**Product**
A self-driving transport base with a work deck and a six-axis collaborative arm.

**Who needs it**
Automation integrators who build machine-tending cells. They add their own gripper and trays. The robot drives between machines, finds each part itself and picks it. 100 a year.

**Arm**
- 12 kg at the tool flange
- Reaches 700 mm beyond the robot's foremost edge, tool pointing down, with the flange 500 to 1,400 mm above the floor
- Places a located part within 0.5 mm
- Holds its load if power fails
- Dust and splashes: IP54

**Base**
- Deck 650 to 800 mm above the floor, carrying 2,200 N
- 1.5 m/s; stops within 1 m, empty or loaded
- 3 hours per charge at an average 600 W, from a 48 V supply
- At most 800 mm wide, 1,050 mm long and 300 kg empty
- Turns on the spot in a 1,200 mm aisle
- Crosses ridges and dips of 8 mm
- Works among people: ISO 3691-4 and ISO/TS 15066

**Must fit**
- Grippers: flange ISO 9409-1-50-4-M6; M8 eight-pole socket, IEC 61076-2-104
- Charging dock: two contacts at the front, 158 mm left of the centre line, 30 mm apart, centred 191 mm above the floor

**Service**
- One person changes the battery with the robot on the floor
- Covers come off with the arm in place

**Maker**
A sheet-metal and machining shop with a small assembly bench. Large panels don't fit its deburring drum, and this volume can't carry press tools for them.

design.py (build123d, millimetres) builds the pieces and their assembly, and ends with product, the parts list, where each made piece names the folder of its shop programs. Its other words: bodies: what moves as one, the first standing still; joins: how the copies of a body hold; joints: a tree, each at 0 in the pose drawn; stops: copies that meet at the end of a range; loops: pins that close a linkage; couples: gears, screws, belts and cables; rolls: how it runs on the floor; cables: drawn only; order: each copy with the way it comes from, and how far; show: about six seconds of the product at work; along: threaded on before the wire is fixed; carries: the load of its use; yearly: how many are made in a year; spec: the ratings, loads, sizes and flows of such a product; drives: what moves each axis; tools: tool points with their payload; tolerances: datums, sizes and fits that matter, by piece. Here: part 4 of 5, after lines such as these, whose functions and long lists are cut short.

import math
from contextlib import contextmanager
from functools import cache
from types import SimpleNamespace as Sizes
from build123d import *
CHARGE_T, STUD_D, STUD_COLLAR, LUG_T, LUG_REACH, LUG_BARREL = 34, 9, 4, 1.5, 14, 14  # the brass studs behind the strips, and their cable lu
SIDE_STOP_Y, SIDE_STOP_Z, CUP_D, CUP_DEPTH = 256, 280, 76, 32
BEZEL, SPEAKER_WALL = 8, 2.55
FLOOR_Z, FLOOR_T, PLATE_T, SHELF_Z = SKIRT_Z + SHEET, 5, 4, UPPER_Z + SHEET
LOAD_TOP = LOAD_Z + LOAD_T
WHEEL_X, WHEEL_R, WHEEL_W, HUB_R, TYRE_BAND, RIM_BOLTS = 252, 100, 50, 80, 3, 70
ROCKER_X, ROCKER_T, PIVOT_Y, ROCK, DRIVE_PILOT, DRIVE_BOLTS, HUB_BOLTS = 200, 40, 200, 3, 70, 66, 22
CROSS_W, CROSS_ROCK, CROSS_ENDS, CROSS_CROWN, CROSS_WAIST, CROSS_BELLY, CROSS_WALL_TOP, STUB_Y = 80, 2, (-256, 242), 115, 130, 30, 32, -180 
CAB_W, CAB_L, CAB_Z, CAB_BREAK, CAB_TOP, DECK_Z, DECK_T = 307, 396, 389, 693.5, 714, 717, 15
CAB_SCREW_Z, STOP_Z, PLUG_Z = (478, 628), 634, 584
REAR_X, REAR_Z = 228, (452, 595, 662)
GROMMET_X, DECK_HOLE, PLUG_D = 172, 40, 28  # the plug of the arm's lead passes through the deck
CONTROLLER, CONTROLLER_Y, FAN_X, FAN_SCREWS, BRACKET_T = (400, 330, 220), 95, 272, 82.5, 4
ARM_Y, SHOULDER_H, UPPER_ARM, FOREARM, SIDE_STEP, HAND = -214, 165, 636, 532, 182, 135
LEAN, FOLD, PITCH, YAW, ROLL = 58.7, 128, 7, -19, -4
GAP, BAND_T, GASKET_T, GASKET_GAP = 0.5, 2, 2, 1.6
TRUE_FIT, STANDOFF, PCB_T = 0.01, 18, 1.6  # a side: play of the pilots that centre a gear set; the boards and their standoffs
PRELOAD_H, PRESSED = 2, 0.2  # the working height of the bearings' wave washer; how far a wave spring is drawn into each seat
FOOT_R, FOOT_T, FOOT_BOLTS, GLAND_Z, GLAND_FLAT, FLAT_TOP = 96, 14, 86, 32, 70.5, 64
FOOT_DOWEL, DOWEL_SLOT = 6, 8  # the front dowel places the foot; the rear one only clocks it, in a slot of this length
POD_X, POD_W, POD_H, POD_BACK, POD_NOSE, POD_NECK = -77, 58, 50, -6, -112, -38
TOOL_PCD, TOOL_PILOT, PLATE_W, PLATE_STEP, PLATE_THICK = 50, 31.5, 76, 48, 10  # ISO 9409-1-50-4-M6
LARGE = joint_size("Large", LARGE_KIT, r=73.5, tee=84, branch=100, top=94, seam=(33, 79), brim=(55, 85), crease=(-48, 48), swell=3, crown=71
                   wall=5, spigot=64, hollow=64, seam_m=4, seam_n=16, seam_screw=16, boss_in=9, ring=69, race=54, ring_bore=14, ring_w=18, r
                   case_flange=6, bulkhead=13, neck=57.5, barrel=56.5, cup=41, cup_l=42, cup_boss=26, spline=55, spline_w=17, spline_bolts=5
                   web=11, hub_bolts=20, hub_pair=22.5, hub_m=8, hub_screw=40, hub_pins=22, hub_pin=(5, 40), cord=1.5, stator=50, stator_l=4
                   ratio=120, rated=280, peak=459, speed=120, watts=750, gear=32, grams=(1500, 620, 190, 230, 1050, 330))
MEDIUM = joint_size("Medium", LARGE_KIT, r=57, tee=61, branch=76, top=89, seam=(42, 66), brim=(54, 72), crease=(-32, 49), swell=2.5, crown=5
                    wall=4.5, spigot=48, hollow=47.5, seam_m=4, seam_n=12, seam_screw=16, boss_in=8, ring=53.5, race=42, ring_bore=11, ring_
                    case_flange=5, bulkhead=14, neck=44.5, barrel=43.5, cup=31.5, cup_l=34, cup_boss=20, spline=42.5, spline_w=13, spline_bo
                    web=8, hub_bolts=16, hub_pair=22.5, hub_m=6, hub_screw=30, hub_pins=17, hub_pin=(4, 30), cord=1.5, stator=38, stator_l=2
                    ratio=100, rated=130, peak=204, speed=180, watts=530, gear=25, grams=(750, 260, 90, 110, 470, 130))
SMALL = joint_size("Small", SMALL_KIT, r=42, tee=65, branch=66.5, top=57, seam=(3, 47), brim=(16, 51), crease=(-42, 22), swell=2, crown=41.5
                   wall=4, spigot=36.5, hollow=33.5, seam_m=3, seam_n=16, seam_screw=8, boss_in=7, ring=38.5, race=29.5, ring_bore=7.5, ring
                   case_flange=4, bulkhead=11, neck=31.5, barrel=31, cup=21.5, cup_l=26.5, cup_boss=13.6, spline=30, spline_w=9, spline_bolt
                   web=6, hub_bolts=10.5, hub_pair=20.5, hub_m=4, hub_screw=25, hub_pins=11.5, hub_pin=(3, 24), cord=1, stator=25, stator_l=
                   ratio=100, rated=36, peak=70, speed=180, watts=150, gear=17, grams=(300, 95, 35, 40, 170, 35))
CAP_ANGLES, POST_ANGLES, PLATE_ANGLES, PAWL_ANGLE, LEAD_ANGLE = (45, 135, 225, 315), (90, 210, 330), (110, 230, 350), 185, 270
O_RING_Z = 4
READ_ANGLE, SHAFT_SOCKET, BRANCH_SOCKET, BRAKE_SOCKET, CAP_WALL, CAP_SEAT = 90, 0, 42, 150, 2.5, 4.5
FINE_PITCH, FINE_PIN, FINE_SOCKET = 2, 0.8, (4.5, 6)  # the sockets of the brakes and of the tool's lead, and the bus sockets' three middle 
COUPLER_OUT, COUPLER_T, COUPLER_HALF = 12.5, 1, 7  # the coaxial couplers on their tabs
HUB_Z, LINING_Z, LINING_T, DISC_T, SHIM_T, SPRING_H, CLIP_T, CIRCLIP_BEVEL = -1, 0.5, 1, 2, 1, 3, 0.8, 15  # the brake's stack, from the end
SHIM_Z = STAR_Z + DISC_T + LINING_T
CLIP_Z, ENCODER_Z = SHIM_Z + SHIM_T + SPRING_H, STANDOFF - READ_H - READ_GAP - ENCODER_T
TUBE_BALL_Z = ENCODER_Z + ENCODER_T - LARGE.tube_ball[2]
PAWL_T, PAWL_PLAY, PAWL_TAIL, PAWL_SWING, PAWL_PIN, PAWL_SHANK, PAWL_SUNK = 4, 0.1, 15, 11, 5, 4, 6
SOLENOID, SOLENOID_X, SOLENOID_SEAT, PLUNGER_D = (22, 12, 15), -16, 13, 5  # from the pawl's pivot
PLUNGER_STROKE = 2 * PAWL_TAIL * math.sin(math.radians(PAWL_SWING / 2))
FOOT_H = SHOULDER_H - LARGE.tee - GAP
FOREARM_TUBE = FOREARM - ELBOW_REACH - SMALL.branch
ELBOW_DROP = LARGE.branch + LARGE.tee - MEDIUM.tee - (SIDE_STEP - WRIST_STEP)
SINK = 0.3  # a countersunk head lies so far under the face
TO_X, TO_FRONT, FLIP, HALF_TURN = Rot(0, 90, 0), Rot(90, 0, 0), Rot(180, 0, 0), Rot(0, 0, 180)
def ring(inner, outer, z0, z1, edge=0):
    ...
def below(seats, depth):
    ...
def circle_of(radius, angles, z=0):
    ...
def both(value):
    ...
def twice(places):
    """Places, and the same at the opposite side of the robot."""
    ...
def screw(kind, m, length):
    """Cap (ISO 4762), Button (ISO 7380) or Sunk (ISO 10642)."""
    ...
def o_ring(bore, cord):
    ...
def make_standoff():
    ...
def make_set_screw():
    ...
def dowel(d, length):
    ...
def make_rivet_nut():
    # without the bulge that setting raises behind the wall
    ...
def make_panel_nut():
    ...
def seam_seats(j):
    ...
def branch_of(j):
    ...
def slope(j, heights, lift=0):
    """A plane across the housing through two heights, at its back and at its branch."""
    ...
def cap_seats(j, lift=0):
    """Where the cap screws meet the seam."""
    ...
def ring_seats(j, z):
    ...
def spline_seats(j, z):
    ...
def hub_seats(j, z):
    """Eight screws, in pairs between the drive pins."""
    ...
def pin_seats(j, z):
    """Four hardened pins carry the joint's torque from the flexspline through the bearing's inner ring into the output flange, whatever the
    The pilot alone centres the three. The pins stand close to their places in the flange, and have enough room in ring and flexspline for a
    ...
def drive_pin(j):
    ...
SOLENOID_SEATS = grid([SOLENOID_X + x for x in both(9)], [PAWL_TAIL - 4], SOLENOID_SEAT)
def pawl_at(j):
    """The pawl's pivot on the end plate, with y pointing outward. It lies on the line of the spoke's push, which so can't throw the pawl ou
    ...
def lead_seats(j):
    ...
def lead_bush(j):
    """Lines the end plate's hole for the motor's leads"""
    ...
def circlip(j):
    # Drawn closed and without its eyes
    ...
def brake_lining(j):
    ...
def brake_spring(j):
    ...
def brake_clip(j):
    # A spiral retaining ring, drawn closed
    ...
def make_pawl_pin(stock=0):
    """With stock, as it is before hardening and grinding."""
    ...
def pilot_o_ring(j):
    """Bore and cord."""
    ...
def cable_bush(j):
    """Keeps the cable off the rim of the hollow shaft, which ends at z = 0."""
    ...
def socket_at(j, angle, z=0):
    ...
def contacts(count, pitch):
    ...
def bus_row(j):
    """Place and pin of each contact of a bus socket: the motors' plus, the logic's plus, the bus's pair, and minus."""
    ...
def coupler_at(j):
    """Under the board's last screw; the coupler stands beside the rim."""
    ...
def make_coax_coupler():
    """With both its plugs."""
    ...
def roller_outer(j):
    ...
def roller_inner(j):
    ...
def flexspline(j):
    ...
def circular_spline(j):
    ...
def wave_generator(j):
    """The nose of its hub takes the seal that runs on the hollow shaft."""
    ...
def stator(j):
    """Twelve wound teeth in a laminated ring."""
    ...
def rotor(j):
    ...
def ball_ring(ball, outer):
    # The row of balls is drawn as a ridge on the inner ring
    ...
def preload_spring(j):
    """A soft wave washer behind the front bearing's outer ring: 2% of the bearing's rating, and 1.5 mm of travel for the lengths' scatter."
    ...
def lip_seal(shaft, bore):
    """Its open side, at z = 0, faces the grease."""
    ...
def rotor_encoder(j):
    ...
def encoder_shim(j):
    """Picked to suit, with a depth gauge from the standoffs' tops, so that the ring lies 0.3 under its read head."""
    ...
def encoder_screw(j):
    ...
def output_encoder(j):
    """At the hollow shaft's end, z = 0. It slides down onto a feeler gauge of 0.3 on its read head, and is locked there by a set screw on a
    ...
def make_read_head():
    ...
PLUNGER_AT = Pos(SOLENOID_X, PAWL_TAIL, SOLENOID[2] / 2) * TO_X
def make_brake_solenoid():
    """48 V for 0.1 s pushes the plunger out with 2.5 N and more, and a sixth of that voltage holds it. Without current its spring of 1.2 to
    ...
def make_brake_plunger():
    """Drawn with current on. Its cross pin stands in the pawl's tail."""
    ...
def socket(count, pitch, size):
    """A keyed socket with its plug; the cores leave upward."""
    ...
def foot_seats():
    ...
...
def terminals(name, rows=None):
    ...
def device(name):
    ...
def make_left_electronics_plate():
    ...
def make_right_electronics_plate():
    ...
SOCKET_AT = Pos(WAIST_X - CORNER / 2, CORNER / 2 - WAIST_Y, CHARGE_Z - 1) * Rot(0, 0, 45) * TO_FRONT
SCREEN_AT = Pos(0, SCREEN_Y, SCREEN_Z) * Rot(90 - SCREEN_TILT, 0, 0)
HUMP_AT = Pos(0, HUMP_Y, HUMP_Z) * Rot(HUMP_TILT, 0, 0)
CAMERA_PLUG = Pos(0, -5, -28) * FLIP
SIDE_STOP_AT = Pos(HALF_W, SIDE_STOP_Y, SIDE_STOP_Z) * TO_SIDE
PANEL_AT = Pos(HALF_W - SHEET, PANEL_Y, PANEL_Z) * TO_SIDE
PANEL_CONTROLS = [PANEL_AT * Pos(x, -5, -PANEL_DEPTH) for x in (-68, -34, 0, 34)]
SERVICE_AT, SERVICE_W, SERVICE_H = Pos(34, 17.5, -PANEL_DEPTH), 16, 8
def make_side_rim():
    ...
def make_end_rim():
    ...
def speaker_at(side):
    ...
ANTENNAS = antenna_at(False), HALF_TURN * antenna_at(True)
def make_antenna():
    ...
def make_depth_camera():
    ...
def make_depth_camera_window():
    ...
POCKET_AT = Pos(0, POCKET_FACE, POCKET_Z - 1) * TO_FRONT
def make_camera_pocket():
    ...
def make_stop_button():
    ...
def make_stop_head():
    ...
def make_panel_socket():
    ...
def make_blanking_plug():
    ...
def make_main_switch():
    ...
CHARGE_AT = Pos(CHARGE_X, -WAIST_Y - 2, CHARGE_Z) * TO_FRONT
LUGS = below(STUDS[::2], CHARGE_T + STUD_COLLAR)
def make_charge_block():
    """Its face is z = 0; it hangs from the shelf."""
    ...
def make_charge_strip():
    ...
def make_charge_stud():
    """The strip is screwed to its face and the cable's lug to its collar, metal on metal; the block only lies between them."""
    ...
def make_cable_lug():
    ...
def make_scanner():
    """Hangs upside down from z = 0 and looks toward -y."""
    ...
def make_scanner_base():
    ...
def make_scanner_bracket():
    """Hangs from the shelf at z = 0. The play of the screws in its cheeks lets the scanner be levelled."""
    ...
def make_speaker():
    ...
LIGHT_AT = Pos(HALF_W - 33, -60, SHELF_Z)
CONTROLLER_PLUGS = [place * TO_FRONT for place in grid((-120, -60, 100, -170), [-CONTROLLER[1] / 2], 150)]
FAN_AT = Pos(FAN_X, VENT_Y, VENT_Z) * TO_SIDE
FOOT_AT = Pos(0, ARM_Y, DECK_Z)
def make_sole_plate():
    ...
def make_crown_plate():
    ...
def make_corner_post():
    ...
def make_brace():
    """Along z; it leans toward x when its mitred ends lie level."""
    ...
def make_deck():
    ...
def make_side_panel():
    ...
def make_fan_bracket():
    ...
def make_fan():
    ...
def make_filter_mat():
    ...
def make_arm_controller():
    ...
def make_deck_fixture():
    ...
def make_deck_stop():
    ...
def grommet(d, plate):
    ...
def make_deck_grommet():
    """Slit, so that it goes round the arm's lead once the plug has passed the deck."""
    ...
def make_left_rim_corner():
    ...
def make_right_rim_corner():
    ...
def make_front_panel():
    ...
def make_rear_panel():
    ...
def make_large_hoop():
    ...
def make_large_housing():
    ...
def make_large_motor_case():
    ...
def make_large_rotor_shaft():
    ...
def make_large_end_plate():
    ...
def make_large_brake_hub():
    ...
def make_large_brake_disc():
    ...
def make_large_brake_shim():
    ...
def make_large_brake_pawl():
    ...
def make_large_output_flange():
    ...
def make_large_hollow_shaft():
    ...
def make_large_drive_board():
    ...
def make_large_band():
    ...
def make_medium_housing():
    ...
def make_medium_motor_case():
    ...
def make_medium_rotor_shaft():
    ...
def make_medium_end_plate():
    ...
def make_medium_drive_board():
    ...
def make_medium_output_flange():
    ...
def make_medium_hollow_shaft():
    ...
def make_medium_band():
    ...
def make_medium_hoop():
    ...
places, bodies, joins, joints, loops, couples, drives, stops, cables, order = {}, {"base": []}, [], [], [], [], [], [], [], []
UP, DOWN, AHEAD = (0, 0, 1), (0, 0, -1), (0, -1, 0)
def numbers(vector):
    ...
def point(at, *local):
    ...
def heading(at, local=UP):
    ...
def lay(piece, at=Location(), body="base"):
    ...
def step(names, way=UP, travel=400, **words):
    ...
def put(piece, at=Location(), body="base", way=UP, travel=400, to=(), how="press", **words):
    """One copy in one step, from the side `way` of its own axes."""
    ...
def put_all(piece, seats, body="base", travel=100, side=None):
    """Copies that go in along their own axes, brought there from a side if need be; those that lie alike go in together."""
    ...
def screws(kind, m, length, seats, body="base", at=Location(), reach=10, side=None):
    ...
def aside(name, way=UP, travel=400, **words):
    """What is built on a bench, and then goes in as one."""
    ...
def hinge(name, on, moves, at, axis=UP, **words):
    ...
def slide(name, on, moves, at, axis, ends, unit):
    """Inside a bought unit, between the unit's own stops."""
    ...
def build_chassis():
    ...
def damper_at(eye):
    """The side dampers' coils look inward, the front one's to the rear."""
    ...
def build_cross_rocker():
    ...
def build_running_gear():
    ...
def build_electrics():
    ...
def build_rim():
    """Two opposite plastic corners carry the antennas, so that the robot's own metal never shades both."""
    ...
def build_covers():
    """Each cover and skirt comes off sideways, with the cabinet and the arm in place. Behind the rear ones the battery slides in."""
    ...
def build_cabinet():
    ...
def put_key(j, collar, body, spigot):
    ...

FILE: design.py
def build_pawl(axis, j, at, own, plate):
    """From the back, once the cartridge is in its housing."""
    pawl, plunger = axis + " pawl", axis + " plunger"
    put(j.kit + " brake pawl", at * Pos(0, 0, PAWL_PLAY) * Rot(0, 0, -PAWL_SWING), pawl, travel=60)
    put("Pawl pin", at, own, travel=60, to=plate)
    step(solenoid := [lay("Brake solenoid", at, own), lay("Brake plunger", at, plunger)], heading(at), 60)
    screws("Cap", 2, 16, SOLENOID_SEATS, own, at)
    slide(axis + " brake", own, plunger, at * PLUNGER_AT, DOWN, [0, PLUNGER_STROKE], solenoid)
    hinge(pawl, own, pawl, at)
    loops.append({"between": [pawl, plunger], "type": "slot", "at": point(at, PLUNGER_STROKE / 2, PAWL_TAIL, PAWL_T / 2), "axis": heading(at), "along": heading(at, (0, 1, 0))})


def build_joint(axis, j, at, out, own, other, way, hoop, turns):
    """A housing with all that is in it, still without its cap. `at` is the housing's place on the body `own`, `out` the output's on the body `other`.
    turns: the housing's axis about which the output turns as the joint's angle grows."""
    size, kit, spin, front = j.name + " ", j.kit + " ", axis + " rotor", heading(at, DOWN)
    back = dict(at=at, body=own, travel=200)
    ahead, brake = back | dict(way=DOWN), dict(at=at * Pos(0, 0, j.back_z), body=spin, travel=30)
    bearing = lambda name, z, *on: [lay(f"{kit}{name} bearing {ring}", at * Pos(0, 0, z), body) for ring, body in zip(("inner", "outer"), on)]
    with aside(axis, way, 40):
        shell = put(size + "housing", **back)
        put_hoop(j, at * branch_of(j), own, hoop)
        with aside(axis + " cartridge", front, 200):
            case = put(size + "motor case", **back)
            put(kit + "preload spring", at * Pos(0, 0, j.front_z - PRELOAD_H), own, travel=100)
            coils = put(size + "stator", **back, to=case, how="glue")
            with aside(spin, heading(at), 150):
                shaft = put(size + "rotor shaft", at, spin)
                magnets = put(size + "rotor", at, spin, travel=100, to=shaft, how="glue")
                step(first := bearing("ball", j.front_z, spin, own), front, 40)
            plate = put(size + "end plate", **back)
            put(kit + "lead bush", at * lead_seats(j)[0], own, travel=20, to=plate)
            screws("Cap", 3, 12, circle_of(j.wall_r, PLATE_ANGLES, j.back_z), own, at)
            step(second := bearing("ball", j.rear_z, spin, own), heading(at), 40)
            put(kit + "circlip", at * Pos(0, 0, j.hub_z), own, in_place="opened")
            joins.extend([[first[0], shaft, "press"], [second[0], shaft, "press"]])
            put(kit + "lip seal", at * Pos(0, 0, j.gear_z + 1), own, DOWN, 80, to=case)
            wave = put(size + "wave generator", at, spin, DOWN, 80, to=shaft)
            put(kit + "tube seal", at * Pos(0, 0, j.wave_z - 4.5), spin, DOWN, 80, to=wave)
            put(size + "circular spline", **ahead)
            screws("Cap", j.spline_m, j.spline_screw, [seat * FLIP for seat in spline_seats(j, j.wave_z)], own, at)
            with aside(axis + " brake", heading(at), 30):
                hub = put(kit + "brake hub", **brake)
                stacked = lambda z: brake | dict(at=brake["at"] * Pos(0, 0, z))
                lining, star = put(kit + "brake lining", **stacked(LINING_Z)), put(kit + "brake disc", **brake | dict(body=axis + " star"))
                put(kit + "brake lining", **stacked(SHIM_Z - LINING_T))
                put(kit + "brake shim", **brake)
                put(size + "brake spring", **stacked(CLIP_Z - SPRING_H))
                put(kit + "brake clip", **brake, in_place="wound")
                put(kit + "encoder shim", **brake)
                put(kit + "rotor encoder", **brake, to=hub, how="glue")
                step(third := bearing("tube", j.back_z + TUBE_BALL_Z, other, spin), heading(at), 30)
            joins.extend([[hub, shaft, "press"], [third[1], hub, "press"]])
            put_all("Standoff", [at * seat for seat in circle_of(j.posts, POST_ANGLES, j.back_z)], own, 20)
        cup = put(size + "flexspline", out, other, DOWN, 100)
        step([lay(size + "roller bearing outer", at, own), lay(size + "roller bearing inner", out, other)], front, 40)
        screws("Cap", j.ring_m, j.ring_screw, [seat * FLIP for seat in ring_seats(j, j.ring_m + 0.5)], own, at)
        build_pawl(axis, j, at * pawl_at(j), own, plate)
        with aside(axis + " output", front, 200):
            flange = put(size + "output flange", out, other)
            joins.extend([pin, flange, "press"] for pin in put_all(size + "drive pin", [out * seat for seat in pin_seats(j, 0.5 - j.web)], other, 50))
            put_key(j, out * ACROSS.inverse(), other, flange)
            put(size + "O-ring", out * Pos(0, 0, O_RING_Z), other, in_place="opened")
            tube = put(size + "hollow shaft", out, other, travel=40, to=flange, how="glue")
            for end in (Pos(0, 0, j.tube_end), Pos(0, 0, -j.web) * FLIP):
                put(kit + "cable bush", out * end, other, travel=20, to=tube)
        screws("Cap", j.hub_m, j.hub_screw, [seat * FLIP for seat in hub_seats(j, -j.web)], other, out)
        card = at * Pos(0, 0, j.board_z)
        with aside(axis + " board", heading(at), 100):
            on_board = dict(body=own, travel=20, to=put(size + "drive board", card, own), how="solder")
            for side in (FLIP, Pos(0, 0, PCB_T)):
                put("Read head", card * Rot(0, 0, READ_ANGLE) * Pos(j.head_r, 0, 0) * side, **on_board)
            for piece, angle in ((j.bus, SHAFT_SOCKET), (j.bus, BRANCH_SOCKET), (kit + "motor socket", LEAD_ANGLE), ("Brake socket", BRAKE_SOCKET)):
                put(piece, card * socket_at(j, angle, PCB_T), **on_board)
        put("Coax coupler", at * coupler_at(j), own, travel=30)
        screws("Cap", 3, 6, circle_of(j.posts, POST_ANGLES[:-1], j.board_z + PCB_T) + below([coupler_at(j)], -COUPLER_T), own, at)
        put(kit + "output encoder", out * Pos(0, 0, j.tube_end), other, travel=60)
        put("Set screw", out * Pos(0, 0, j.tube_end) * encoder_screw(j), other, travel=20)
    hinge(spin, own, spin, at, turns)
    hinge(axis + " clutch", spin, axis + " star", at, turns, holds_by=[lining, star])
    couples.append({"follows": spin, "drive": axis, "ratio": -j.ratio, "between": [wave, cup], "unit": True})
    drives.append({"joint": axis, "by": [coils, magnets], "rated": j.rated, "peak": j.peak, "speed": j.speed, "brake": True})
    return shell


def close_joint(j, at, own):
    """Once the links are joined and the cables threaded and plugged in."""
    put(j.name + " gasket", at * Location(slope(j, j.seam, (GASKET_GAP - GASKET_T) / 2)), own, way=heading(Location(slope(j, j.seam)).inverse()), travel=60)
    put(j.name + " cap", at, own, travel=60)
    screws("Cap", 3, 12, cap_seats(j, CAP_SEAT), own, at, reach=70)


def close_seam(j, collar, body, link):
    """The radial screws of a collar, and the band over them, which is stretched on and holds by its own pull."""
    screws("Sunk", j.seam_m, j.seam_screw, seam_seats(j), body, collar)
    put(j.name + " band", collar, body, to=link, in_place="opened")


def put_hoop(j, collar, body, hoop="hoop"):
    put(f"{j.name} {hoop}", collar, body, travel=20)


ACROSS = Pos(0, 0, GAP)
FOOT_COLLAR = FOOT_AT * Pos(0, 0, FOOT_H)
J1 = FOOT_COLLAR * ACROSS
J2_OUT = J1 * branch_of(LARGE) * ACROSS
J2 = J2_OUT * Rot(0, 0, 180 - LEAN)
UPPER_AT = J2 * branch_of(LARGE)
J3 = UPPER_AT * UPPER_END * branch_of(MEDIUM).inverse()
J3_OUT = J3 * Rot(0, 0, FOLD - 180)
ELBOW_AT = J3_OUT * ACROSS.inverse()
FOREARM_AT = ELBOW_AT * ELBOW_END
J4 = FOREARM_AT * FOREARM_END * branch_of(SMALL).inverse()
J4_OUT = J4 * Rot(0, 0, FOLD - LEAN - PITCH - 180)
J5 = J4_OUT * ACROSS.inverse() * branch_of(SMALL).inverse()
J5_OUT = J5 * Rot(0, 0, -90 - YAW)
J6 = J5_OUT * ACROSS.inverse() * branch_of(SMALL).inverse()
J6_OUT = J6 * Rot(0, 0, ROLL)
HAND_AT = J6_OUT * ACROSS.inverse()
PLATE_AT = HAND_AT * TOOL_FACE
HOUSINGS = ((LARGE, J1, "shoulder"), (LARGE, J2, "upper arm"), (MEDIUM, J3, "upper arm"), (SMALL, J4, "forearm"), (SMALL, J5, "wrist 1"), (SMALL, J6, "wrist 2"))

def build_hand():
    hand = dict(at=HAND_AT, body="hand")
    module = put("End module", **hand)
    put("Ring lamp", **hand, to=module, how="glue", in_place="wound")
    put("Light ring", **hand, way=DOWN, travel=20)
    screws("Cap", 2, 8, RING_SEATS, "hand", HAND_AT)
    for seat in KEY_SEATS:
        put("Hand key", HAND_AT * seat, "hand", travel=20, to=module, how="glue")
    put_all("Standoff", [HAND_AT * seat for seat in below(TOOL_POSTS, -TOOL_BOARD_Z)], "hand")
    card = HAND_AT * Pos(0, 0, TOOL_BOARD_Z + STANDOFF)
    with aside("tool board", heading(HAND_AT), 60):
        board = put("Tool board", card, "hand")
        for piece, place in (("Bus socket", Location()), ("Tool lead socket", IO_PLUG)):
            put(piece, card * Pos(0, 0, PCB_T) * place, "hand", travel=20, to=board, how="solder")
    screws("Cap", 3, 6, below(TOOL_POSTS, -PCB_T), "hand", card)
    put("Tool socket", HAND_AT * IO_SEAT, "hand", travel=20)
    put("Dowel 6x10", PLATE_AT * Pos(TOOL_PCD / 2, 0, -7.5), "hand", travel=20, to=module)
    put("Tool plate", PLATE_AT, "hand", travel=20)
    screws("Cap", 6, 12, circle_of(TOOL_PCD / 2, 4, PLATE_THICK - 6), "hand", PLATE_AT)
    put_hoop(SMALL, HAND_AT, "hand")
    return module


def build_pod():
    """Goes on over the hand's closed seam."""
    hand = dict(at=HAND_AT, body="hand")
    with aside("camera pod", heading(HAND_AT, (-1, 0, 0)), 40):
        pod = put("Camera pod", **hand)
        for seat in below(BEZEL_SEATS, 3):
            put("Insert M3", HAND_AT * seat, "hand", travel=10, to=pod)  # knurled and melted in
        put_all("Tapping screw", [HAND_AT * seat for seat in FLUTE_SEATS], "hand", 80)
        camera = put("Wrist camera", HAND_AT * Pos(POD_X, 0, POD_NOSE + 3), "hand", DOWN, 60)
        put("Pod bezel", **hand, way=DOWN, travel=20, to=camera, how="glue")
        screws("Sunk", 3, 8, below(BEZEL_SEATS, 0.1), "hand", HAND_AT)
    screws("Cap", 3, 10, POD_SEATS, "hand", HAND_AT)


def build_arm():
    for place in dowel_places():
        put(f"Dowel {FOOT_DOWEL}x20", FOOT_AT * place * Pos(0, 0, -10), travel=30, to="Deck-1")
    foot = put("Foot", FOOT_AT, travel=30)
    put_all("Washer M10", [FOOT_AT * seat for seat in foot_seats()])
    screws("Cap", 10, 30, below(foot_seats(), -FOOT_WASHER[2]), at=FOOT_AT)
    put("Earth lug", FOOT_AT * EARTH_LUG, travel=30)
    screws("Button", 4, 10, below([EARTH_SEAT], -EARTH_LUG_T), at=FOOT_AT)
    put("Gland plate", FOOT_AT * GLAND_AT, travel=20)
    screws("Sunk", 4, 16, below(GLAND_SCREWS, SINK - 10), at=FOOT_AT * GLAND_AT)
    put("Gland", FOOT_AT * GLAND_AT * Pos(0, 0, 10), travel=20)
    put_hoop(LARGE, FOOT_COLLAR, "base")
    with aside("arm", UP, 60):
        shell = build_joint("J1", LARGE, J1, J1, "shoulder", "base", UP, "hoop", DOWN)
        second = build_joint("J2", LARGE, J2, J2_OUT, "upper arm", "shoulder", heading(J2), "tube hoop", DOWN)
        close_seam(LARGE, J1 * branch_of(LARGE), "shoulder", shell)
        with aside("upper tube", heading(UPPER_AT), 40):
            tube = put("Upper arm", UPPER_AT, "upper arm")
            put_key(LARGE, UPPER_AT, "upper arm", tube)
            put_key(MEDIUM, UPPER_AT * UPPER_END, "upper arm", tube)
        close_seam(LARGE, UPPER_AT, "upper arm", second)
        shell = build_joint("J3", MEDIUM, J3, J3_OUT, "upper arm", "forearm", heading(UPPER_AT), "tube hoop", UP)
        close_seam(MEDIUM, J3 * branch_of(MEDIUM), "upper arm", shell)
        with aside("forearm", heading(ELBOW_AT, DOWN), 40):
            bend = put("Elbow bend", ELBOW_AT, "forearm")
            put_hoop(MEDIUM, ELBOW_AT, "forearm")
            put_hoop(SMALL, FOREARM_AT, "forearm", "tube hoop")
            with aside("forearm tube", heading(FOREARM_AT), 40):
                tube = put("Forearm", FOREARM_AT, "forearm")
                for end in (Location(), FOREARM_END):
                    put_key(SMALL, FOREARM_AT * end, "forearm", tube)
            close_seam(SMALL, FOREARM_AT, "forearm", bend)
        close_seam(MEDIUM, ELBOW_AT, "forearm", bend)
        shell = build_joint("J4", SMALL, J4, J4_OUT, "forearm", "wrist 1", heading(FOREARM_AT), "tube hoop", DOWN)
        close_seam(SMALL, J4 * branch_of(SMALL), "forearm", shell)
        for axis, at, out, own, other, turns in (("J5", J5, J5_OUT, "wrist 1", "wrist 2", DOWN), ("J6", J6, J6_OUT, "wrist 2", "hand", UP)):
            shell = build_joint(axis, SMALL, at, out, own, other, heading(at * branch_of(SMALL), DOWN), "hoop", turns)
            close_seam(SMALL, at * branch_of(SMALL), own, shell)
        with aside("hand", heading(HAND_AT, DOWN), 40):
            module = build_hand()
        close_seam(SMALL, HAND_AT, "hand", module)
        build_pod()
    close_seam(LARGE, FOOT_COLLAR, "base", foot)
    for housed in HOUSINGS:
        close_joint(*housed)
    put("Deck grommet", Pos(GROMMET_X, ARM_Y, DECK_Z), travel=40, to="Deck-1", how="snap")
    about = lambda limit, now: [-limit - now, limit - now]
    hinge("J1", "base", "shoulder", J1, range=about(270, 0))
    hinge("J2", "shoulder", "upper arm", J2, range=about(180, -LEAN))
    hinge("J3", "upper arm", "forearm", J3, range=about(166, FOLD))
    hinge("J4", "forearm", "wrist 1", J4, DOWN, range=about(180, PITCH + LEAN - FOLD))
    hinge("J5", "wrist 1", "wrist 2", J5, DOWN, range=about(180, YAW))
    hinge("J6", "wrist 2", "hand", J6, range=about(270, ROLL))


def copies(shape, piece):
    return [place * shape for place in places[piece]]


# Their ties, and the plugs in the base, are left out; the contacts of the arm's cores click into their plugs after threading

BLACK_CABLE, RED_CABLE, BLUE_CABLE, GREY_CABLE, EARTH_CABLE = "black rubber", "#c0281e plastic", "#2f5fb0 plastic", "#8a8d90 plastic", "#8fbf26 plastic"
BEND, OVER, LANE, CAB_LANE = 3.2, 366, 120, 480  # bend radius in diameters; the ways over the battery, beside it and over the terminal rail


def cable(d, finish, *route, body="base"):
    """Along the corners of a route, each of them rounded. A name in the route is the body that carries what follows."""
    corners = []
    for item in route:
        if isinstance(item, str):
            body = item
        else:
            corners.append((body, Vector(item)))
    ways = [(b - a).normalized() for (_, a), (_, b) in zip(corners, corners[1:])]
    through = [(*corners[0], ways[0])]
    for (body, corner), before, after in zip(corners[1:], ways, ways[1:]):
        turn = math.radians(before.get_angle(after))
        inward, count = (after - before * math.cos(turn)).normalized() if turn > 0.01 else before, math.ceil(turn / 0.53)
        start = corner - before * BEND * d * math.tan(turn / 2)
        for angle in (turn * k / max(count, 1) for k in range(count + 1)):
            through.append((body, start + (before * math.sin(angle) + inward * (1 - math.cos(angle))) * BEND * d, before * math.cos(angle) + inward * math.sin(angle)))
    through.append((*corners[-1], ways[-1]))
    apart = [row for row, last in zip(through, [None] + through) if not last or (row[1] - last[1]).length > 1.2]
    cables.append({"d": d, "finish": finish, "through": [[body, numbers(at), numbers(way)] for body, at, way in apart]})


def out_of(name, k, row, z):
    """From a unit's terminal up to a height."""
    (x, y), base = DEVICES[name][1:3]
    spot = (Pos(x, y, base) * terminals(name, [row])[k]).position
    return [spot, (spot.X, spot.Y, z)]


def into(*terminal):
    return out_of(*terminal)[::-1]


def tail(at, lead):
    """From the contact block of a panel unit."""
    return [point(at, 0, 0, -38), point(at, 0, 0, -38 - lead)]


def riser(x, y=0):
    return [(RISER[0] + x, RISER[1] + y, z) for z in (OVER, CAB_LANE)]


def wire_power():
    socket = lambda k, lead: [point(Pos(0, CONTROLLER_Y, LOAD_TOP) * CONTROLLER_PLUGS[k], 0, 0, z) for z in (14, 14 + lead)]
    stud = lambda x, out, z: [point(PLUG_AT, x, 20, out), (x, TRAY_FRONT - out, z)]
    cable(7, RED_CABLE, *stud(-25, 17, 325), *into("Fuse holder", 0, -1, 325))
    cable(7, RED_CABLE, *out_of("Fuse holder", 0, 0.2, 335), *into("Contactor", 0, 1, 335))
    cable(7, RED_CABLE, *out_of("Contactor", 1, -1, OVER), (-100, -50, OVER), *into("Wheel drive", 1, -1, OVER))
    cable(7, BLACK_CABLE, *stud(18, 12, 340), *into("Wheel drive", 0, -1, 340))
    cable(7, RED_CABLE, *out_of("Fuse holder", 0, -0.6, OVER), (-110, -200, OVER), *riser(-30), *into("Arm contactor", 2, -1, CAB_LANE))
    cable(7, RED_CABLE, *out_of("Arm contactor", 2, 1, CAB_LANE - 10), *into("Terminal rail", 10, -1, CAB_LANE - 10))
    cable(4, GREY_CABLE, *out_of("Terminal rail", 5, -1, 465), *into("Arm contactor", 0, 1, 465))
    cable(7, BLACK_CABLE, *stud(10, 22, 260), (15, RISER[1], 330), riser(15)[1], *into("Terminal rail", 11, -1, CAB_LANE))
    cable(4, RED_CABLE, *out_of("Fuse holder", 0, 1, 358), (0, -70, 358), *into("Converter", 0, 1, 358))
    cable(3, BLUE_CABLE, *out_of("Fuse holder", 0, 0.6, OVER - 10), (-90, -190, OVER - 10), *riser(-44), *into("Terminal rail", 1, -1, CAB_LANE))
    cable(3, BLUE_CABLE, *out_of("Terminal rail", 0, 1, socket(3, 0)[0][2]), *socket(3, 45)[::-1])
    cable(4, BLACK_CABLE, *stud(27, 11, 300), *into("Converter", 0, -1, 300))
    cable(5, RED_CABLE, *out_of("Fuse holder", 0, -0.2, 345), *into("Charge relay", 0, 1, 345))
    lower, upper = (Vector(point(CHARGE_AT * lug, LUG_REACH, 0, -LUG_BARREL)) for lug in LUGS)
    up_from = lambda lug, dy, z: [lug, (lug.X, CHARGE_HOLE[1] + dy, lug.Z), (lug.X, CHARGE_HOLE[1] + dy, z)]
    cable(5, RED_CABLE, *up_from(upper, -5, 310), (-243, -260, 310), *into("Charge relay", 0, -1, 310))
    cable(5, BLACK_CABLE, *up_from(lower, 5, 262), *stud(19, 22, 262)[::-1])
    for d, finish, z, (x, y, _), top, end in ((4, BLACK_CABLE, 181, Vector(CHARGE_HOLE) + (5.5, 0), 275, stud(27, 22, 275)[::-1]), (4, RED_CABLE, 185, Vector(DAMPER_HOLE) + (0, -5), 295, into("Socket relay", 0, -1, 295)),
                                           (3, GREY_CABLE, 189, Vector(DAMPER_HOLE) + (5, 0), 305, into("Socket relay", 1, -1, 305)), (3, GREY_CABLE, 193, Vector(DAMPER_HOLE) + (-5, 0), 318, into("Safety controller", 8, -1, 318))):
        start = [Vector(corner) + (0, 0, z - 187) for corner in tail(SOCKET_AT, 20)]
        cable(d, finish, *start, (215, -275, z + 3), (x, y, z + 3), (x, y, top), *end)
    cable(4, RED_CABLE, *out_of("Socket relay", 0, 1, 290), *into("Socket fuse", 0, -1, 290))
    cable(4, RED_CABLE, *out_of("Socket fuse", 0, 1, 288), *stud(-12.5, 17, 288)[::-1])
    cable(4, GREY_CABLE, *stud(-3, 17, 300), (0, RISER[1] - 10, 350), riser(0, -10)[1], *into("Terminal rail", 9, -1, CAB_LANE))
    cable(9, BLACK_CABLE, *out_of("Terminal rail", 2, 1, socket(0, 0)[0][2]), *socket(0, 45)[::-1])
    cable(6, BLACK_CABLE, *out_of("Terminal rail", 11, 1, 462), *into("Brake resistor", 0, 1, 462))
    cable(6, GREY_CABLE, *out_of("Terminal rail", 7, 1, socket(1, 0)[0][2]), *socket(1, 45)[::-1])
    cable(5, GREY_CABLE, *out_of("Router", 0, -1, OVER), (-LANE, -20, OVER), (-LANE + 20, -185, OVER), riser(-15, 12)[0], (-15, -188, 530), *socket(1, 35)[::-1])
    gland = point(FOOT_AT * GLAND_AT, 0, 0, 36)
    cable(10, BLACK_CABLE, *socket(2, 60), (GROMMET_X, ARM_Y + 3, 610), (GROMMET_X, ARM_Y + 3, gland[2]), gland)
    cable(4, EARTH_CABLE, *[point(FOOT_AT * EARTH_LUG * Pos(x, 0, 0), *EARTH_LUG_END) for x in (0, 14)], (135, ARM_Y - 30, 744), (GROMMET_X, ARM_Y - 5.5, 738), (GROMMET_X, ARM_Y - 5.5, 650), (GROMMET_X, -250, 500), *into("Terminal rail", 0, -1, 500))
    x, over = ROCKER_X - ROCKER_T / 2 - 125, WHEEL_R + CROSS_WALL_TOP + 13
    left = [(x, 100, WHEEL_R), (0, 100, WHEEL_R), (0, -70, WHEEL_R), (x, -140, over), (x, -225, over), (x, -225, 285), (LANE - 10, -205, 285), (LANE - 10, -80, 305), *into("Wheel drive", 4, -1, 305)]
    right = [(-x, -95, WHEEL_R), (-x, -145, over), (-x, -235, over), (-x, -235, 300), (LANE, -235, 300), (LANE, -90, 320), *into("Wheel drive", 3, -1, 320)]
    cable(8, BLACK_CABLE, "left rocker", (x, 50, WHEEL_R), "base", *left)
    cable(8, BLACK_CABLE, "right rocker", (-x, -50, WHEEL_R), "base", *right)
    x = ROCKER_X - ROCKER_T / 2 + SAFE_PLUG
    for k, rocker, start, way in ((1, "left rocker", (x, 50, WHEEL_R), [(x, 78, WHEEL_R), (0, 78, 135), (0, -80, 135), (35, -140, over), (35, -212, over), (35, -212, 335)]),
                                  (2, "right rocker", (-x, -50, WHEEL_R), [(-x, -90, WHEEL_R), (-35, -140, over), (-35, -218, over), (-35, -218, 335)])):
        cable(6, GREY_CABLE, rocker, start, "base", *way, (LANE - 5 * k, -200, 335), (LANE - 5 * k, 60, 335), *into("Safety controller", k, 1, 335))


def wire_control():
    for k, name, row, via in ((1, "Safety controller", -1, []), (2, "Computer", -1, [(60, -35, 358)]), (3, "Router", -1, [(LANE, 40, 358), (-LANE, 60, 358)])):
        cable(4, GREY_CABLE, *out_of("Converter", k, 1, 358), *via, *into(name, 1, row, 358))
    cable(8, GREY_CABLE, *out_of("Safety controller", 0, -1, OVER), (LANE - 15, 0, OVER), (LANE - 15, -208, OVER), *riser(38, -8), *into("Terminal rail", 8, -1, CAB_LANE))
    cable(3, GREY_CABLE, *out_of("Safety controller", 2, -1, 325), *into("Wheel drive", 1, 1, 325))
    cable(3, GREY_CABLE, *out_of("Safety controller", 3, -1, 372), (0, 30, 372), *into("Contactor", 1, 1, 372))
    cable(4, GREY_CABLE, *out_of("Safety controller", 0, 1, 360), *into("Router", 3, 1, 360))
    cable(4, GREY_CABLE, *out_of("Computer", 0, 1, 315), *into("Router", 2, -1, 315))
    cable(3, BLACK_CABLE, *out_of("Computer", 4, 1, 310), *into("Inertial sensor", 0, -1, 310))
    cable(4, GREY_CABLE, *out_of("Computer", 5, 1, 360), *into("Wheel drive", 0, 1, 360))
    cable(3, GREY_CABLE, *out_of("Computer", 0, -1, 312), *into("Charge relay", 1, 1, 312))
    to_safety = lambda k, row, z=326: into("Safety controller", k, row, z)
    for k, name, eye in zip((3, 5, 7), ("left damper", "right damper", "front damper"), SIDE_EYES + [FRONT_EYE]):
        valve = [point(damper_at(eye) * Pos(VALVE_AT), 0, 0, z) for z in (0, -16)]
        x, y = math.copysign(DAMPER_HOLE[0], valve[0][0]), DAMPER_HOLE[1] + (-4 if eye is FRONT_EYE else 5)
        way = [(x, y, valve[0][2])] if eye is FRONT_EYE else [(x, -185, 182), (x, y, 182)]
        cable(4, BLACK_CABLE, name, *valve, "base", *way, (x, y, 340 + k), (LANE + 20, -190, 340 + k), *to_safety(k, 1, 340 + k))
    for k, (at, way) in enumerate(zip(ANTENNAS, ([(250, -345, 350), (225, -260, 350), (-LANE, 110, 350)], [(-255, 340, 350), (-240, 250, 350)]))):
        cable(COAX_D, BLACK_CABLE, point(at, 0, 0, 2.5), point(at, 0, 0, 10), *way, *into("Router", 1 - k, 1, 350))
    front, rear = ([point(at * SCANNER_PLUG, -7, 0, -7), (*point(at * SCANNER_PLUG, -7, 0, -7)[:2], 262)] for at in twice([SCANNER_AT]))
    cable(6, BLACK_CABLE, *front, (-100, -385, 262), (LANE - 12, -240, 270), (LANE - 12, 40, 332), *to_safety(4, -1, 332))
    cable(6, BLACK_CABLE, *rear, (240, 285, 300), *to_safety(4, 1, 345))
    cable(4, GREY_CABLE, *tail(SIDE_STOP_AT * Pos(0, 0, -CUP_DEPTH), 30), (245, 230, 326), *to_safety(6, 1))
    cable(4, GREY_CABLE, *tail(HALF_TURN * SIDE_STOP_AT * Pos(0, 0, -CUP_DEPTH), 60), (LANE + 10, -230, 280), (LANE + 10, 40, 326), *to_safety(5, -1))
    for k, at in enumerate(PANEL_CONTROLS):
        corner = tail(at, 14)
        cable(4, GREY_CABLE, *corner, (*corner[1][:2], 324 + 4 * k), *to_safety(6 + k // 2, -1, 324 + 4 * k))
    lead = [point(PANEL_AT * SERVICE_AT, 0, 0, z) for z in (-18, -36)]
    cable(3, BLACK_CABLE, *lead, (*lead[1][:2], 345), (LANE, -120, 345), (-LANE, -60, 345), *into("Computer", 5, -1, 345))
    cable(4, GREY_CABLE, *tail(Pos(0, -CAB_L, STOP_Z) * TO_FRONT, 40), *into("Terminal rail", 6, -1, 520))
    for k, z in enumerate(REAR_Z):
        cable(4, GREY_CABLE, *tail(HALF_TURN * Pos(-REAR_X, -CAB_L, z) * TO_FRONT, 60), (REAR_X, -110, 490 + 6 * k), *into("Terminal rail", 3 + k, 1, 490 + 6 * k))
    lead = point(FAN_AT, -35, -46, 12)
    cable(3, BLACK_CABLE, lead, (*lead[:2], 470), (lead[0], -260, 470), *into("Terminal rail", 4, -1, 470))
    to_computer = lambda k, x, z: [(x, -300, z), (-LANE, -235, z), (-LANE, -100, 318), *into("Computer", k, -1, 318)]
    cable(5, BLACK_CABLE, point(SCREEN_AT, -7, -36, -9.5), (-7, -440, 285), *to_computer(3, -7, 285))
    plug = HUMP_AT * CAMERA_PLUG
    cable(3, BLACK_CABLE, point(plug, 0, 0, -3), point(plug, 0, 0, 5), (4, -448, 336), (6, -450, 290), *to_computer(4, 6, 290))
    plug = point(POCKET_AT * CAMERA_PLUG, 0, 0, -3)
    cable(3, BLACK_CABLE, plug, (0, -380, plug[2]), (60, -268, plug[2]), (60, -268, 270), *to_computer(5, -20, 270))
    for s in both(1):
        back = speaker_at(s) * Pos(0, 0, -SPEAKER_WALL - 8)
        cable(3, BLACK_CABLE, point(back, 0, 0, 0), point(back, 0, 0, -8), (s * 250, -350, 350), (s * 240, -260, 350), (-LANE, -230, 350), *into("Computer", 2, -1, 350))
        turn = Location() if s > 0 else HALF_TURN
        lead = [point(turn * LIGHT_AT, 0, 200, -2.2), point(turn, *LIGHT_HOLE, 212), point(turn, *LIGHT_HOLE, 305)]
        cable(4, GREY_CABLE, *lead, point(turn, 255, 185, 305), *([(200, 200, 345), (-LANE, 200, 345)] if s > 0 else [(-255, 60, 320)]), *into("Computer", 2 + s, 1, 332 + 12 * s))


# The arm's line: the motors' plus and minus (4 mm2 as far as the elbow, then 1.5 mm2), the logic's plus (0.5 mm2), the field bus's twisted pair, and the camera's coaxial cable.
# They lie loose, twist in the hollow shafts, and are plugged at every joint.
# Each core has its finish, its size (None: the joint's), its contacts in a socket, its place about a shaft's axis, and that in the row beside the motor.
CORES = ((RED_CABLE, None, [0], (0, 1), 1.5), (BLUE_CABLE, 1.3, [1], (1.4, 1.4), 2.7), (GREY_CABLE, 2.2, [2, 3], (1, 0), 0), (BLACK_CABLE, None, [4], (0, -1), -1.5))
COAX_D, COAX_PLACE = 1.8, (-1, 0)


def over_board(j):
    """The height at which the cores leave their plugs, and that at which they cross."""
    plug = j.board_z + PCB_T + j.socket[1]
    return plug, max(plug, j.tube_end + 1.5) + BEND * j.core + 0.1


def in_shaft(j, at, place, z):
    return point(at, *(0.75 * j.core * along for along in place), z)


def along_socket(j, poles):
    return sum(bus_row(j)[pole][0] for pole in poles) / len(poles)


def out_of_socket(j, at, angle, poles):
    return [point(at * socket_at(j, angle), 0, along_socket(j, poles), z) for z in over_board(j)]


def through_shaft(j, at, own, other, place):
    """From over a joint's board down its hollow shaft, and out at the output."""
    return [own, in_shaft(j, at, place, over_board(j)[1]), other, in_shaft(j, at, place, -j.web)]


def from_branch(j, at, across):
    """From a joint's branch, past the motor and the board's rim."""
    return [point(at, j.cable_way, across, z) for z in (j.tee, over_board(j)[1])]


def to_coupler(j, at, own):
    """From a joint's branch, past the motor, into its coupler from below."""
    x, y, z = coupler_at(j).position + (COUPLER_OUT, 0, -COUPLER_HALF)
    way = Vector(x, y).normalized() * j.cable_way
    return [point(at, *corner) for corner in ((way.X, way.Y, j.tee), (way.X, way.Y, j.back_z - 2), (x, y, j.back_z + 8), (x, y, z))]


def across_link(j, at, place):
    """From a joint's output on, where the next branch doesn't lie straight ahead: round the elbow's bend, or to the gland in the foot."""
    if at is J1:
        return [in_shaft(j, FOOT_AT, place, GLAND_Z + 2 * place[0]), point(FOOT_AT * GLAND_AT, 2 * place[1], 2 * place[0], 2)]
    if at is J3:
        return [in_shaft(j, at, place, -GAP - ELBOW_DROP + 25), point(ELBOW_AT, 25, 2 * place[1], 2 * place[0] - ELBOW_DROP), point(FOREARM_AT, 2 * place[0], 2 * place[1], FOREARM_TUBE)]
    return []


def wire_arm():
    first, second, third, *wrists = HOUSINGS
    # Each run leaves a joint by its hollow shaft: the joint, the body beyond its output, and the joint whose branch it enters
    runs = [(first, "base", None), (second, "shoulder", first), (third, "forearm", wrists[0]), (wrists[0], "wrist 1", wrists[1]), (wrists[1], "wrist 2", wrists[2]), (wrists[2], "hand", None)]
    card = HAND_AT * Pos(0, 0, TOOL_BOARD_Z + STANDOFF + PCB_T)
    for finish, size, poles, place, across in CORES:
        into_branch = lambda j, at, own: from_branch(j, at, 0.75 * across * j.core) + out_of_socket(j, at, BRANCH_SOCKET, poles)[::-1]
        for (j, at, own), other, onward in runs[:-1] if finish == RED_CABLE else runs:
            end = into_branch(*onward) if onward else [point(card, 0, along_socket(j, poles), j.socket[1])] if other == "hand" else []
            cable(size or (LARGE if j is LARGE else SMALL).core, finish, own, *out_of_socket(j, at, SHAFT_SOCKET, poles), *through_shaft(j, at, own, other, place), *across_link(j, at, place), *end)
        cable(size or LARGE.core, finish, *into_branch(*second)[::-1], *into_branch(*third), body="upper arm")
    pod = [(-20, 0, -24), (-32, 0, POD_NECK + 4), (-40, 0, POD_NECK), (POD_X + 14, 0, POD_NECK), (POD_X, 9, POD_NECK), (POD_X, 9, POD_NOSE + 49)]
    to_camera = [in_shaft(SMALL, J6, COAX_PLACE, -22), *[point(HAND_AT, *corner) for corner in pod]]
    for (j, at, own), other, onward in runs:
        start = [point(at * coupler_at(j), COUPLER_OUT, 0, z) for z in (COUPLER_HALF, over_board(j)[1] - j.board_z - PCB_T)]
        end = to_coupler(*onward) if onward else to_camera if other == "hand" else []
        cable(COAX_D, BLACK_CABLE, own, *start, *through_shaft(j, at, own, other, COAX_PLACE), *across_link(j, at, COAX_PLACE), *end)
    cable(COAX_D, BLACK_CABLE, *to_coupler(*second)[::-1], *to_coupler(*third), body="upper arm")
    top = TOOL_BOARD_Z + STANDOFF + PCB_T
    cable(3, BLACK_CABLE, point(HAND_AT * IO_SEAT, 0, 0, -10), point(HAND_AT * IO_PLUG, 0, 0, IO_Z), point(card * IO_PLUG, 0, 0, FINE_SOCKET[1]), body="hand")
    for x, finish in zip(both(1.15), (RED_CABLE, BLACK_CABLE)):
        cable(1.2, finish, *[point(HAND_AT, x, y, z) for y, z in ((LAMP_R, LAMP_Z + 2.2), (LAMP_WAY, LAMP_Z + 5.5), (LAMP_WAY, TOOL_BOARD_Z + 3), (LAMP_PADS, top - PCB_T))], body="hand")
    for seat in KEY_SEATS:
        for y, finish in zip(both(1.15), (RED_CABLE, BLACK_CABLE)):
            cable(1.2, finish, *[point(HAND_AT * seat, x, y, z) for x, z in ((0, -9), (0, KEY_PADS - SMALL.r), (KEY_Z - top, KEY_PADS - SMALL.r))], body="hand")
    for j, at, own in HOUSINGS:
        wire_joint(j, at, own)


def wire_joint(j, at, own):
    """The leads of motor and brake go round the board's rim to their sockets on top."""
    def round_rim(d, y, low, plug):
        rim, top = max(j.socket_r + 2 * BEND * d + 0.1, j.board + 3.2), plug + BEND * d + 0.1
        return [(rim, y, low), (rim, y, top), (j.socket_r, y, top), (j.socket_r, y, plug)]

    d, low = j.motor_core, j.back_z + 9
    for k, (y, finish) in enumerate(zip(contacts(3, j.pitch), (RED_CABLE, GREY_CABLE, BLACK_CABLE))):
        way = (j.lead + d * (0.6 if k == 1 else -0.3), 0.55 * d * (1 - k))
        route = [(*way, j.plate_z - 2), (*way, low), *round_rim(d, y, low, over_board(j)[0])]
        cable(d, finish, *[point(at * Rot(0, 0, LEAD_ANGLE), *corner) for corner in route], body=own)
    for y, finish in zip(contacts(2, FINE_PITCH), (RED_CABLE, BLACK_CABLE)):
        start, route = point(at * pawl_at(j), SOLENOID_X + SOLENOID[0] / 2, PAWL_TAIL + y, SOLENOID_SEAT), round_rim(1.2, y, j.back_z + SOLENOID_SEAT, j.board_z + PCB_T + FINE_SOCKET[1])
        cable(1.2, finish, start, *[point(at * Rot(0, 0, BRAKE_SOCKET), *corner) for corner in route], body=own)


build_chassis()
build_cross_rocker()
build_running_gear()
build_electrics()
build_rim()
build_cabinet()
build_arm()
build_covers()
wire_power()
wire_control()
wire_arm()

if __name__ == "__main__":
    assembly = Compound(children=[
        *copies(make_floor_plate(), "Floor plate"),  # Floor plate
        *copies(make_bay_wall(), "Bay wall"),  # Bay wall

        *copies(make_cross_wall(), "Cross wall"),  # Cross wall
        *copies(make_gusset(), "Gusset"),  # Gusset
        *copies(make_front_post_plate(), "Front post plate"),  # Front post plate
        *copies(make_load_post(), "Load post"),  # Load post
        *copies(make_rear_gusset(), "Rear gusset"),  # Rear gusset
        *copies(make_post_plate(), "Post plate"),  # Post plate
        *copies(make_rear_load_post(), "Rear load post"),  # Rear load post
        *copies(make_pivot_wall(), "Pivot wall"),  # Pivot wall
        *copies(make_screw_lug(), "Screw lug"),  # Screw lug
        *copies(make_shelf_plate(), "Shelf plate"),  # Shelf plate
        *copies(make_damper_lug(), "Damper lug"),  # Damper lug
        *copies(make_top_ring(), "Top ring"),  # Top ring
        *copies(make_shaft_support(), "Shaft support"),  # Shaft support
        *copies(make_stub_axle(), "Stub axle"),  # Stub axle
        *copies(make_cross_rocker(), "Cross rocker"),  # Cross rocker
        *copies(make_damper(), "Damper"),  # Damper
        *copies(make_damper_rod(), "Damper rod"),  # Damper rod
        *copies(make_shoulder_screw(), "Shoulder screw"),  # Shoulder screw
        *copies(make_pivot_shaft(), "Pivot shaft"),  # Pivot shaft
        *copies(screw("Cap", 8, 20), "Cap screw M8x20"),  # Cap screw M8x20
        *copies(screw("Cap", 6, 20), "Cap screw M6x20"),  # Cap screw M6x20
        *copies(make_rocker(), "Rocker"),  # Rocker
        *copies(make_pivot_bush(), "Pivot bush"),  # Pivot bush
        *copies(make_gearmotor(), "Gearmotor"),  # Gearmotor
        *copies(make_gearmotor_output(), "Gearmotor output"),  # Gearmotor output
        *copies(screw("Cap", 6, 55), "Cap screw M6x55"),  # Cap screw M6x55
        *copies(make_castor_pad(), "Castor pad"),  # Castor pad
        *copies(screw("Cap", 8, 40), "Cap screw M8x40"),  # Cap screw M8x40
        *copies(make_shaft_collar(), "Shaft collar"),  # Shaft collar
        *copies(make_wheel_hub(), "Wheel hub"),  # Wheel hub
        *copies(screw("Cap", 8, 25), "Cap screw M8x25"),  # Cap screw M8x25
        *copies(make_tyre_band(), "Tyre band"),  # Tyre band
        *copies(make_tyre(), "Tyre"),  # Tyre
        *copies(screw("Cap", 6, 16), "Cap screw M6x16"),  # Cap screw M6x16
        *copies(make_castor_top(), "Castor top"),  # Castor top
        *copies(make_castor_fork(), "Castor fork"),  # Castor fork
        *copies(make_castor_wheel(), "Castor wheel"),  # Castor wheel
        *copies(screw("Cap", 8, 12), "Cap screw M8x12"),  # Cap screw M8x12
        *copies(grommet(SHELF_HOLE, PLATE_T), "Shelf grommet"),  # Shelf grommet
        *copies(make_battery_tray(), "Battery tray"),  # Battery tray
        *copies(make_battery_socket(), "Battery socket"),  # Battery socket
        *copies(screw("Cap", 3, 6), "Cap screw M3x6"),  # Cap screw M3x6
        *copies(screw("Button", 4, 6), "Button screw M4x6"),  # Button screw M4x6
        *copies(make_battery_strap(), "Battery strap"),  # Battery strap
        *copies(screw("Button", 4, 8), "Button screw M4x8"),  # Button screw M4x8
        *copies(make_left_electronics_plate(), "Left electronics plate"),  # Left electronics plate
        *copies(make_right_electronics_plate(), "Right electronics plate"),  # Right electronics plate
        *copies(screw("Button", 4, 10), "Button screw M4x10"),  # Button screw M4x10
        *copies(device("Wheel drive"), "Wheel drive"),  # Wheel drive
        *copies(device("Safety controller"), "Safety controller"),  # Safety controller
        *copies(device("Converter"), "Converter"),  # Converter
        *copies(device("Computer"), "Computer"),  # Computer
        *copies(device("Router"), "Router"),  # Router
        *copies(device("Inertial sensor"), "Inertial sensor"),  # Inertial sensor
        *copies(device("Fuse holder"), "Fuse holder"),  # Fuse holder
        *copies(device("Contactor"), "Contactor"),  # Contactor
        *copies(device("Charge relay"), "Charge relay"),  # Charge relay
        *copies(device("Socket relay"), "Socket relay"),  # Socket relay
        *copies(device("Socket fuse"), "Socket fuse"),  # Socket fuse
        *copies(make_scanner_bracket(), "Scanner bracket"),  # Scanner bracket
        *copies(make_scanner(), "Scanner"),  # Scanner
        *copies(make_scanner_base(), "Scanner base"),  # Scanner base
        *copies(screw("Cap", 5, 10), "Cap screw M5x10"),  # Cap screw M5x10
        *copies(make_charge_block(), "Charge block"),  # Charge block
        *copies(make_charge_stud(), "Charge stud"),  # Charge stud
        *copies(make_charge_strip(), "Charge strip"),  # Charge strip
        *copies(screw("Sunk", 4, 12), "Sunk screw M4x12"),  # Sunk screw M4x12
        *copies(make_cable_lug(), "Cable lug"),  # Cable lug
        *copies(screw("Button", 5, 16), "Button screw M5x16"),  # Button screw M5x16
        *copies(make_camera_pocket(), "Camera pocket"),  # Camera pocket
        *copies(make_depth_camera(), "Depth camera"),  # Depth camera
        *copies(make_depth_camera_window(), "Depth camera window"),  # Depth camera window
        *copies(screw("Button", 5, 10), "Button screw M5x10"),  # Button screw M5x10
        *copies(make_end_rim(), "End rim"),  # End rim
        *copies(make_side_rim(), "Side rim"),  # Side rim
        *copies(make_left_rim_corner(), "Left rim corner"),  # Left rim corner
        *copies(make_speaker(), "Speaker"),  # Speaker
        *copies(make_antenna(), "Antenna"),  # Antenna
        *copies(make_right_rim_corner(), "Right rim corner"),  # Right rim corner
        *copies(make_load_plate(), "Load plate"),  # Load plate
        *copies(screw("Sunk", 10, 30), "Sunk screw M10x30"),  # Sunk screw M10x30
        *copies(make_sole_plate(), "Sole plate"),  # Sole plate
        *copies(make_corner_post(), "Corner post"),  # Corner post
        *copies(make_brace(), "Brace"),  # Brace
        *copies(make_crown_plate(), "Crown plate"),  # Crown plate
        *copies(make_rivet_nut(), "Rivet nut"),  # Rivet nut
        *copies(screw("Cap", 8, 16), "Cap screw M8x16"),  # Cap screw M8x16
        *copies(make_arm_controller(), "Arm controller"),  # Arm controller
        *copies(screw("Button", 6, 12), "Button screw M6x12"),  # Button screw M6x12
        *copies(device("Terminal rail"), "Terminal rail"),  # Terminal rail
        *copies(device("Arm contactor"), "Arm contactor"),  # Arm contactor
        *copies(device("Brake resistor"), "Brake resistor"),  # Brake resistor
        *copies(make_fan_bracket(), "Fan bracket"),  # Fan bracket
        *copies(make_fan(), "Fan"),  # Fan
        *copies(screw("Button", 4, 30), "Button screw M4x30"),  # Button screw M4x30
        *copies(make_deck(), "Deck"),  # Deck
        *copies(screw("Sunk", 8, 25), "Sunk screw M8x25"),  # Sunk screw M8x25
        *copies(make_deck_fixture(), "Deck fixture"),  # Deck fixture
        *copies(screw("Cap", 5, 16), "Cap screw M5x16"),  # Cap screw M5x16
        *copies(make_deck_stop(), "Deck stop"),  # Deck stop
        *copies(make_deck_grommet(), "Deck grommet"),  # Deck grommet
        *copies(make_front_panel(), "Front panel"),  # Front panel
        *copies(make_blanking_plug(), "Blanking plug"),  # Blanking plug
        *copies(make_panel_nut(), "Panel nut"),  # Panel nut
        *copies(make_stop_button(), "Stop button"),  # Stop button
        *copies(make_stop_head(), "Stop head"),  # Stop head
        *copies(make_rear_panel(), "Rear panel"),  # Rear panel
        *copies(make_panel_socket(), "Panel socket"),  # Panel socket
        *copies(make_main_switch(), "Main switch"),  # Main switch
        *copies(make_side_panel(), "Side panel"),  # Side panel
        *copies(make_filter_mat(), "Filter mat"),  # Filter mat
        *copies(ring(3.2, 6, 0, 1.6), "Washer M6"),  # Washer M6
        *copies(screw("Button", 6, 16), "Button screw M6x16"),  # Button screw M6x16
        *copies(dowel(6, 20), "Dowel 6x20"),  # Dowel 6x20
        *copies(make_foot(), "Foot"),  # Foot
        *copies(ring(FOOT_WASHER[0] / 2, FOOT_WASHER[1] / 2, 0, FOOT_WASHER[2]), "Washer M10"),  # Washer M10
        *copies(make_earth_lug(), "Earth lug"),  # Earth lug
        *copies(screw("Cap", 10, 30), "Cap screw M10x30"),  # Cap screw M10x30
        *copies(make_gland_plate(), "Gland plate"),  # Gland plate
        *copies(screw("Sunk", 4, 16), "Sunk screw M4x16"),  # Sunk screw M4x16
        *copies(make_gland(), "Gland"),  # Gland
        *copies(make_large_hoop(), "Large hoop"),  # Large hoop
        *copies(make_large_housing(), "Large housing"),  # Large housing
        *copies(make_large_motor_case(), "Large motor case"),  # Large motor case
        *copies(ball_ring(LARGE.ball, False), "Large ball bearing inner"),  # Large ball bearing inner
        *copies(ball_ring(LARGE.ball, True), "Large ball bearing outer"),  # Large ball bearing outer
        *copies(stator(LARGE), "Large stator"),  # Large stator
        *copies(make_large_rotor_shaft(), "Large rotor shaft"),  # Large rotor shaft
        *copies(rotor(LARGE), "Large rotor"),  # Large rotor
        *copies(preload_spring(LARGE), "Large preload spring"),  # Large preload spring
        *copies(make_large_end_plate(), "Large end plate"),  # Large end plate
        *copies(lead_bush(LARGE), "Large lead bush"),  # Large lead bush
        *copies(circlip(LARGE), "Large circlip"),  # Large circlip
        *copies(screw("Cap", 3, 12), "Cap screw M3x12"),  # Cap screw M3x12
        *copies(lip_seal(LARGE.ball[0], LARGE.seal), "Large lip seal"),  # Large lip seal
        *copies(wave_generator(LARGE), "Large wave generator"),  # Large wave generator
        *copies(lip_seal(2 * LARGE.tube[1], LARGE.tube_seal), "Large tube seal"),  # Large tube seal
        *copies(circular_spline(LARGE), "Large circular spline"),  # Large circular spline
        *copies(screw("Cap", 5, 25), "Cap screw M5x25"),  # Cap screw M5x25
        *copies(make_large_brake_hub(), "Large brake hub"),  # Large brake hub
        *copies(brake_lining(LARGE), "Large brake lining"),  # Large brake lining
        *copies(make_large_brake_disc(), "Large brake disc"),  # Large brake disc
        *copies(make_large_brake_shim(), "Large brake shim"),  # Large brake shim
        *copies(brake_spring(LARGE), "Large brake spring"),  # Large brake spring
        *copies(brake_clip(LARGE), "Large brake clip"),  # Large brake clip
        *copies(encoder_shim(LARGE), "Large encoder shim"),  # Large encoder shim
        *copies(rotor_encoder(LARGE), "Large rotor encoder"),  # Large rotor encoder
        *copies(ball_ring(LARGE.tube_ball, False), "Large tube bearing inner"),  # Large tube bearing inner
        *copies(ball_ring(LARGE.tube_ball, True), "Large tube bearing outer"),  # Large tube bearing outer
        *copies(make_standoff(), "Standoff"),  # Standoff
        *copies(flexspline(LARGE), "Large flexspline"),  # Large flexspline
        *copies(roller_outer(LARGE), "Large roller bearing outer"),  # Large roller bearing outer
        *copies(roller_inner(LARGE), "Large roller bearing inner"),  # Large roller bearing inner
        *copies(make_large_brake_pawl(), "Large brake pawl"),  # Large brake pawl
        *copies(make_pawl_pin(), "Pawl pin"),  # Pawl pin
        *copies(make_brake_solenoid(), "Brake solenoid"),  # Brake solenoid
        *copies(make_brake_plunger(), "Brake plunger"),  # Brake plunger
        *copies(screw("Cap", 2, 16), "Cap screw M2x16"),  # Cap screw M2x16
        *copies(screw("Cap", 5, 30), "Cap screw M5x30"),  # Cap screw M5x30
        *copies(make_large_output_flange(), "Large output flange"),  # Large output flange
        *copies(drive_pin(LARGE), "Large drive pin"),  # Large drive pin
        *copies(dowel(4, 16), "Dowel 4x16"),  # Dowel 4x16
        *copies(o_ring(*pilot_o_ring(LARGE)), "Large O-ring"),  # Large O-ring
        *copies(make_large_hollow_shaft(), "Large hollow shaft"),  # Large hollow shaft
        *copies(cable_bush(LARGE), "Large cable bush"),  # Large cable bush
        *copies(make_large_drive_board(), "Large drive board"),  # Large drive board
        *copies(make_read_head(), "Read head"),  # Read head
        *copies(socket(4, LARGE.pitch, LARGE.socket), "Power socket"),  # Power socket
        *copies(socket(3, LARGE.pitch, LARGE.socket), "Large motor socket"),  # Large motor socket
        *copies(socket(2, FINE_PITCH, FINE_SOCKET), "Brake socket"),  # Brake socket
        *copies(make_coax_coupler(), "Coax coupler"),  # Coax coupler
        *copies(output_encoder(LARGE), "Large output encoder"),  # Large output encoder
        *copies(make_set_screw(), "Set screw"),  # Set screw
        *copies(make_large_hoop(), "Large tube hoop"),  # Large tube hoop
        *copies(make_large_band(), "Large band"),  # Large band
        *copies(make_upper_arm(), "Upper arm"),  # Upper arm
        *copies(make_medium_housing(), "Medium housing"),  # Medium housing
        *copies(make_medium_hoop(), "Medium tube hoop"),  # Medium tube hoop
        *copies(make_medium_motor_case(), "Medium motor case"),  # Medium motor case
        *copies(stator(MEDIUM), "Medium stator"),  # Medium stator
        *copies(make_medium_rotor_shaft(), "Medium rotor shaft"),  # Medium rotor shaft
        *copies(rotor(MEDIUM), "Medium rotor"),  # Medium rotor
        *copies(make_medium_end_plate(), "Medium end plate"),  # Medium end plate
        *copies(wave_generator(MEDIUM), "Medium wave generator"),  # Medium wave generator
        *copies(circular_spline(MEDIUM), "Medium circular spline"),  # Medium circular spline
        *copies(screw("Cap", 4, 20), "Cap screw M4x20"),  # Cap screw M4x20
        *copies(brake_spring(MEDIUM), "Medium brake spring"),  # Medium brake spring
        *copies(flexspline(MEDIUM), "Medium flexspline"),  # Medium flexspline
        *copies(roller_outer(MEDIUM), "Medium roller bearing outer"),  # Medium roller bearing outer
        *copies(roller_inner(MEDIUM), "Medium roller bearing inner"),  # Medium roller bearing inner
        *copies(screw("Cap", 4, 25), "Cap screw M4x25"),  # Cap screw M4x25
        *copies(make_medium_output_flange(), "Medium output flange"),  # Medium output flange
        *copies(drive_pin(MEDIUM), "Medium drive pin"),  # Medium drive pin
        *copies(o_ring(*pilot_o_ring(MEDIUM)), "Medium O-ring"),  # Medium O-ring
        *copies(make_medium_hollow_shaft(), "Medium hollow shaft"),  # Medium hollow shaft
        *copies(screw("Cap", 6, 30), "Cap screw M6x30"),  # Cap screw M6x30
        *copies(make_medium_drive_board(), "Medium drive board"),  # Medium drive board
        *copies(make_medium_band(), "Medium band"),  # Medium band
        *copies(make_elbow_bend(), "Elbow bend"),  # Elbow bend
        *copies(make_medium_hoop(), "Medium hoop"),  # Medium hoop
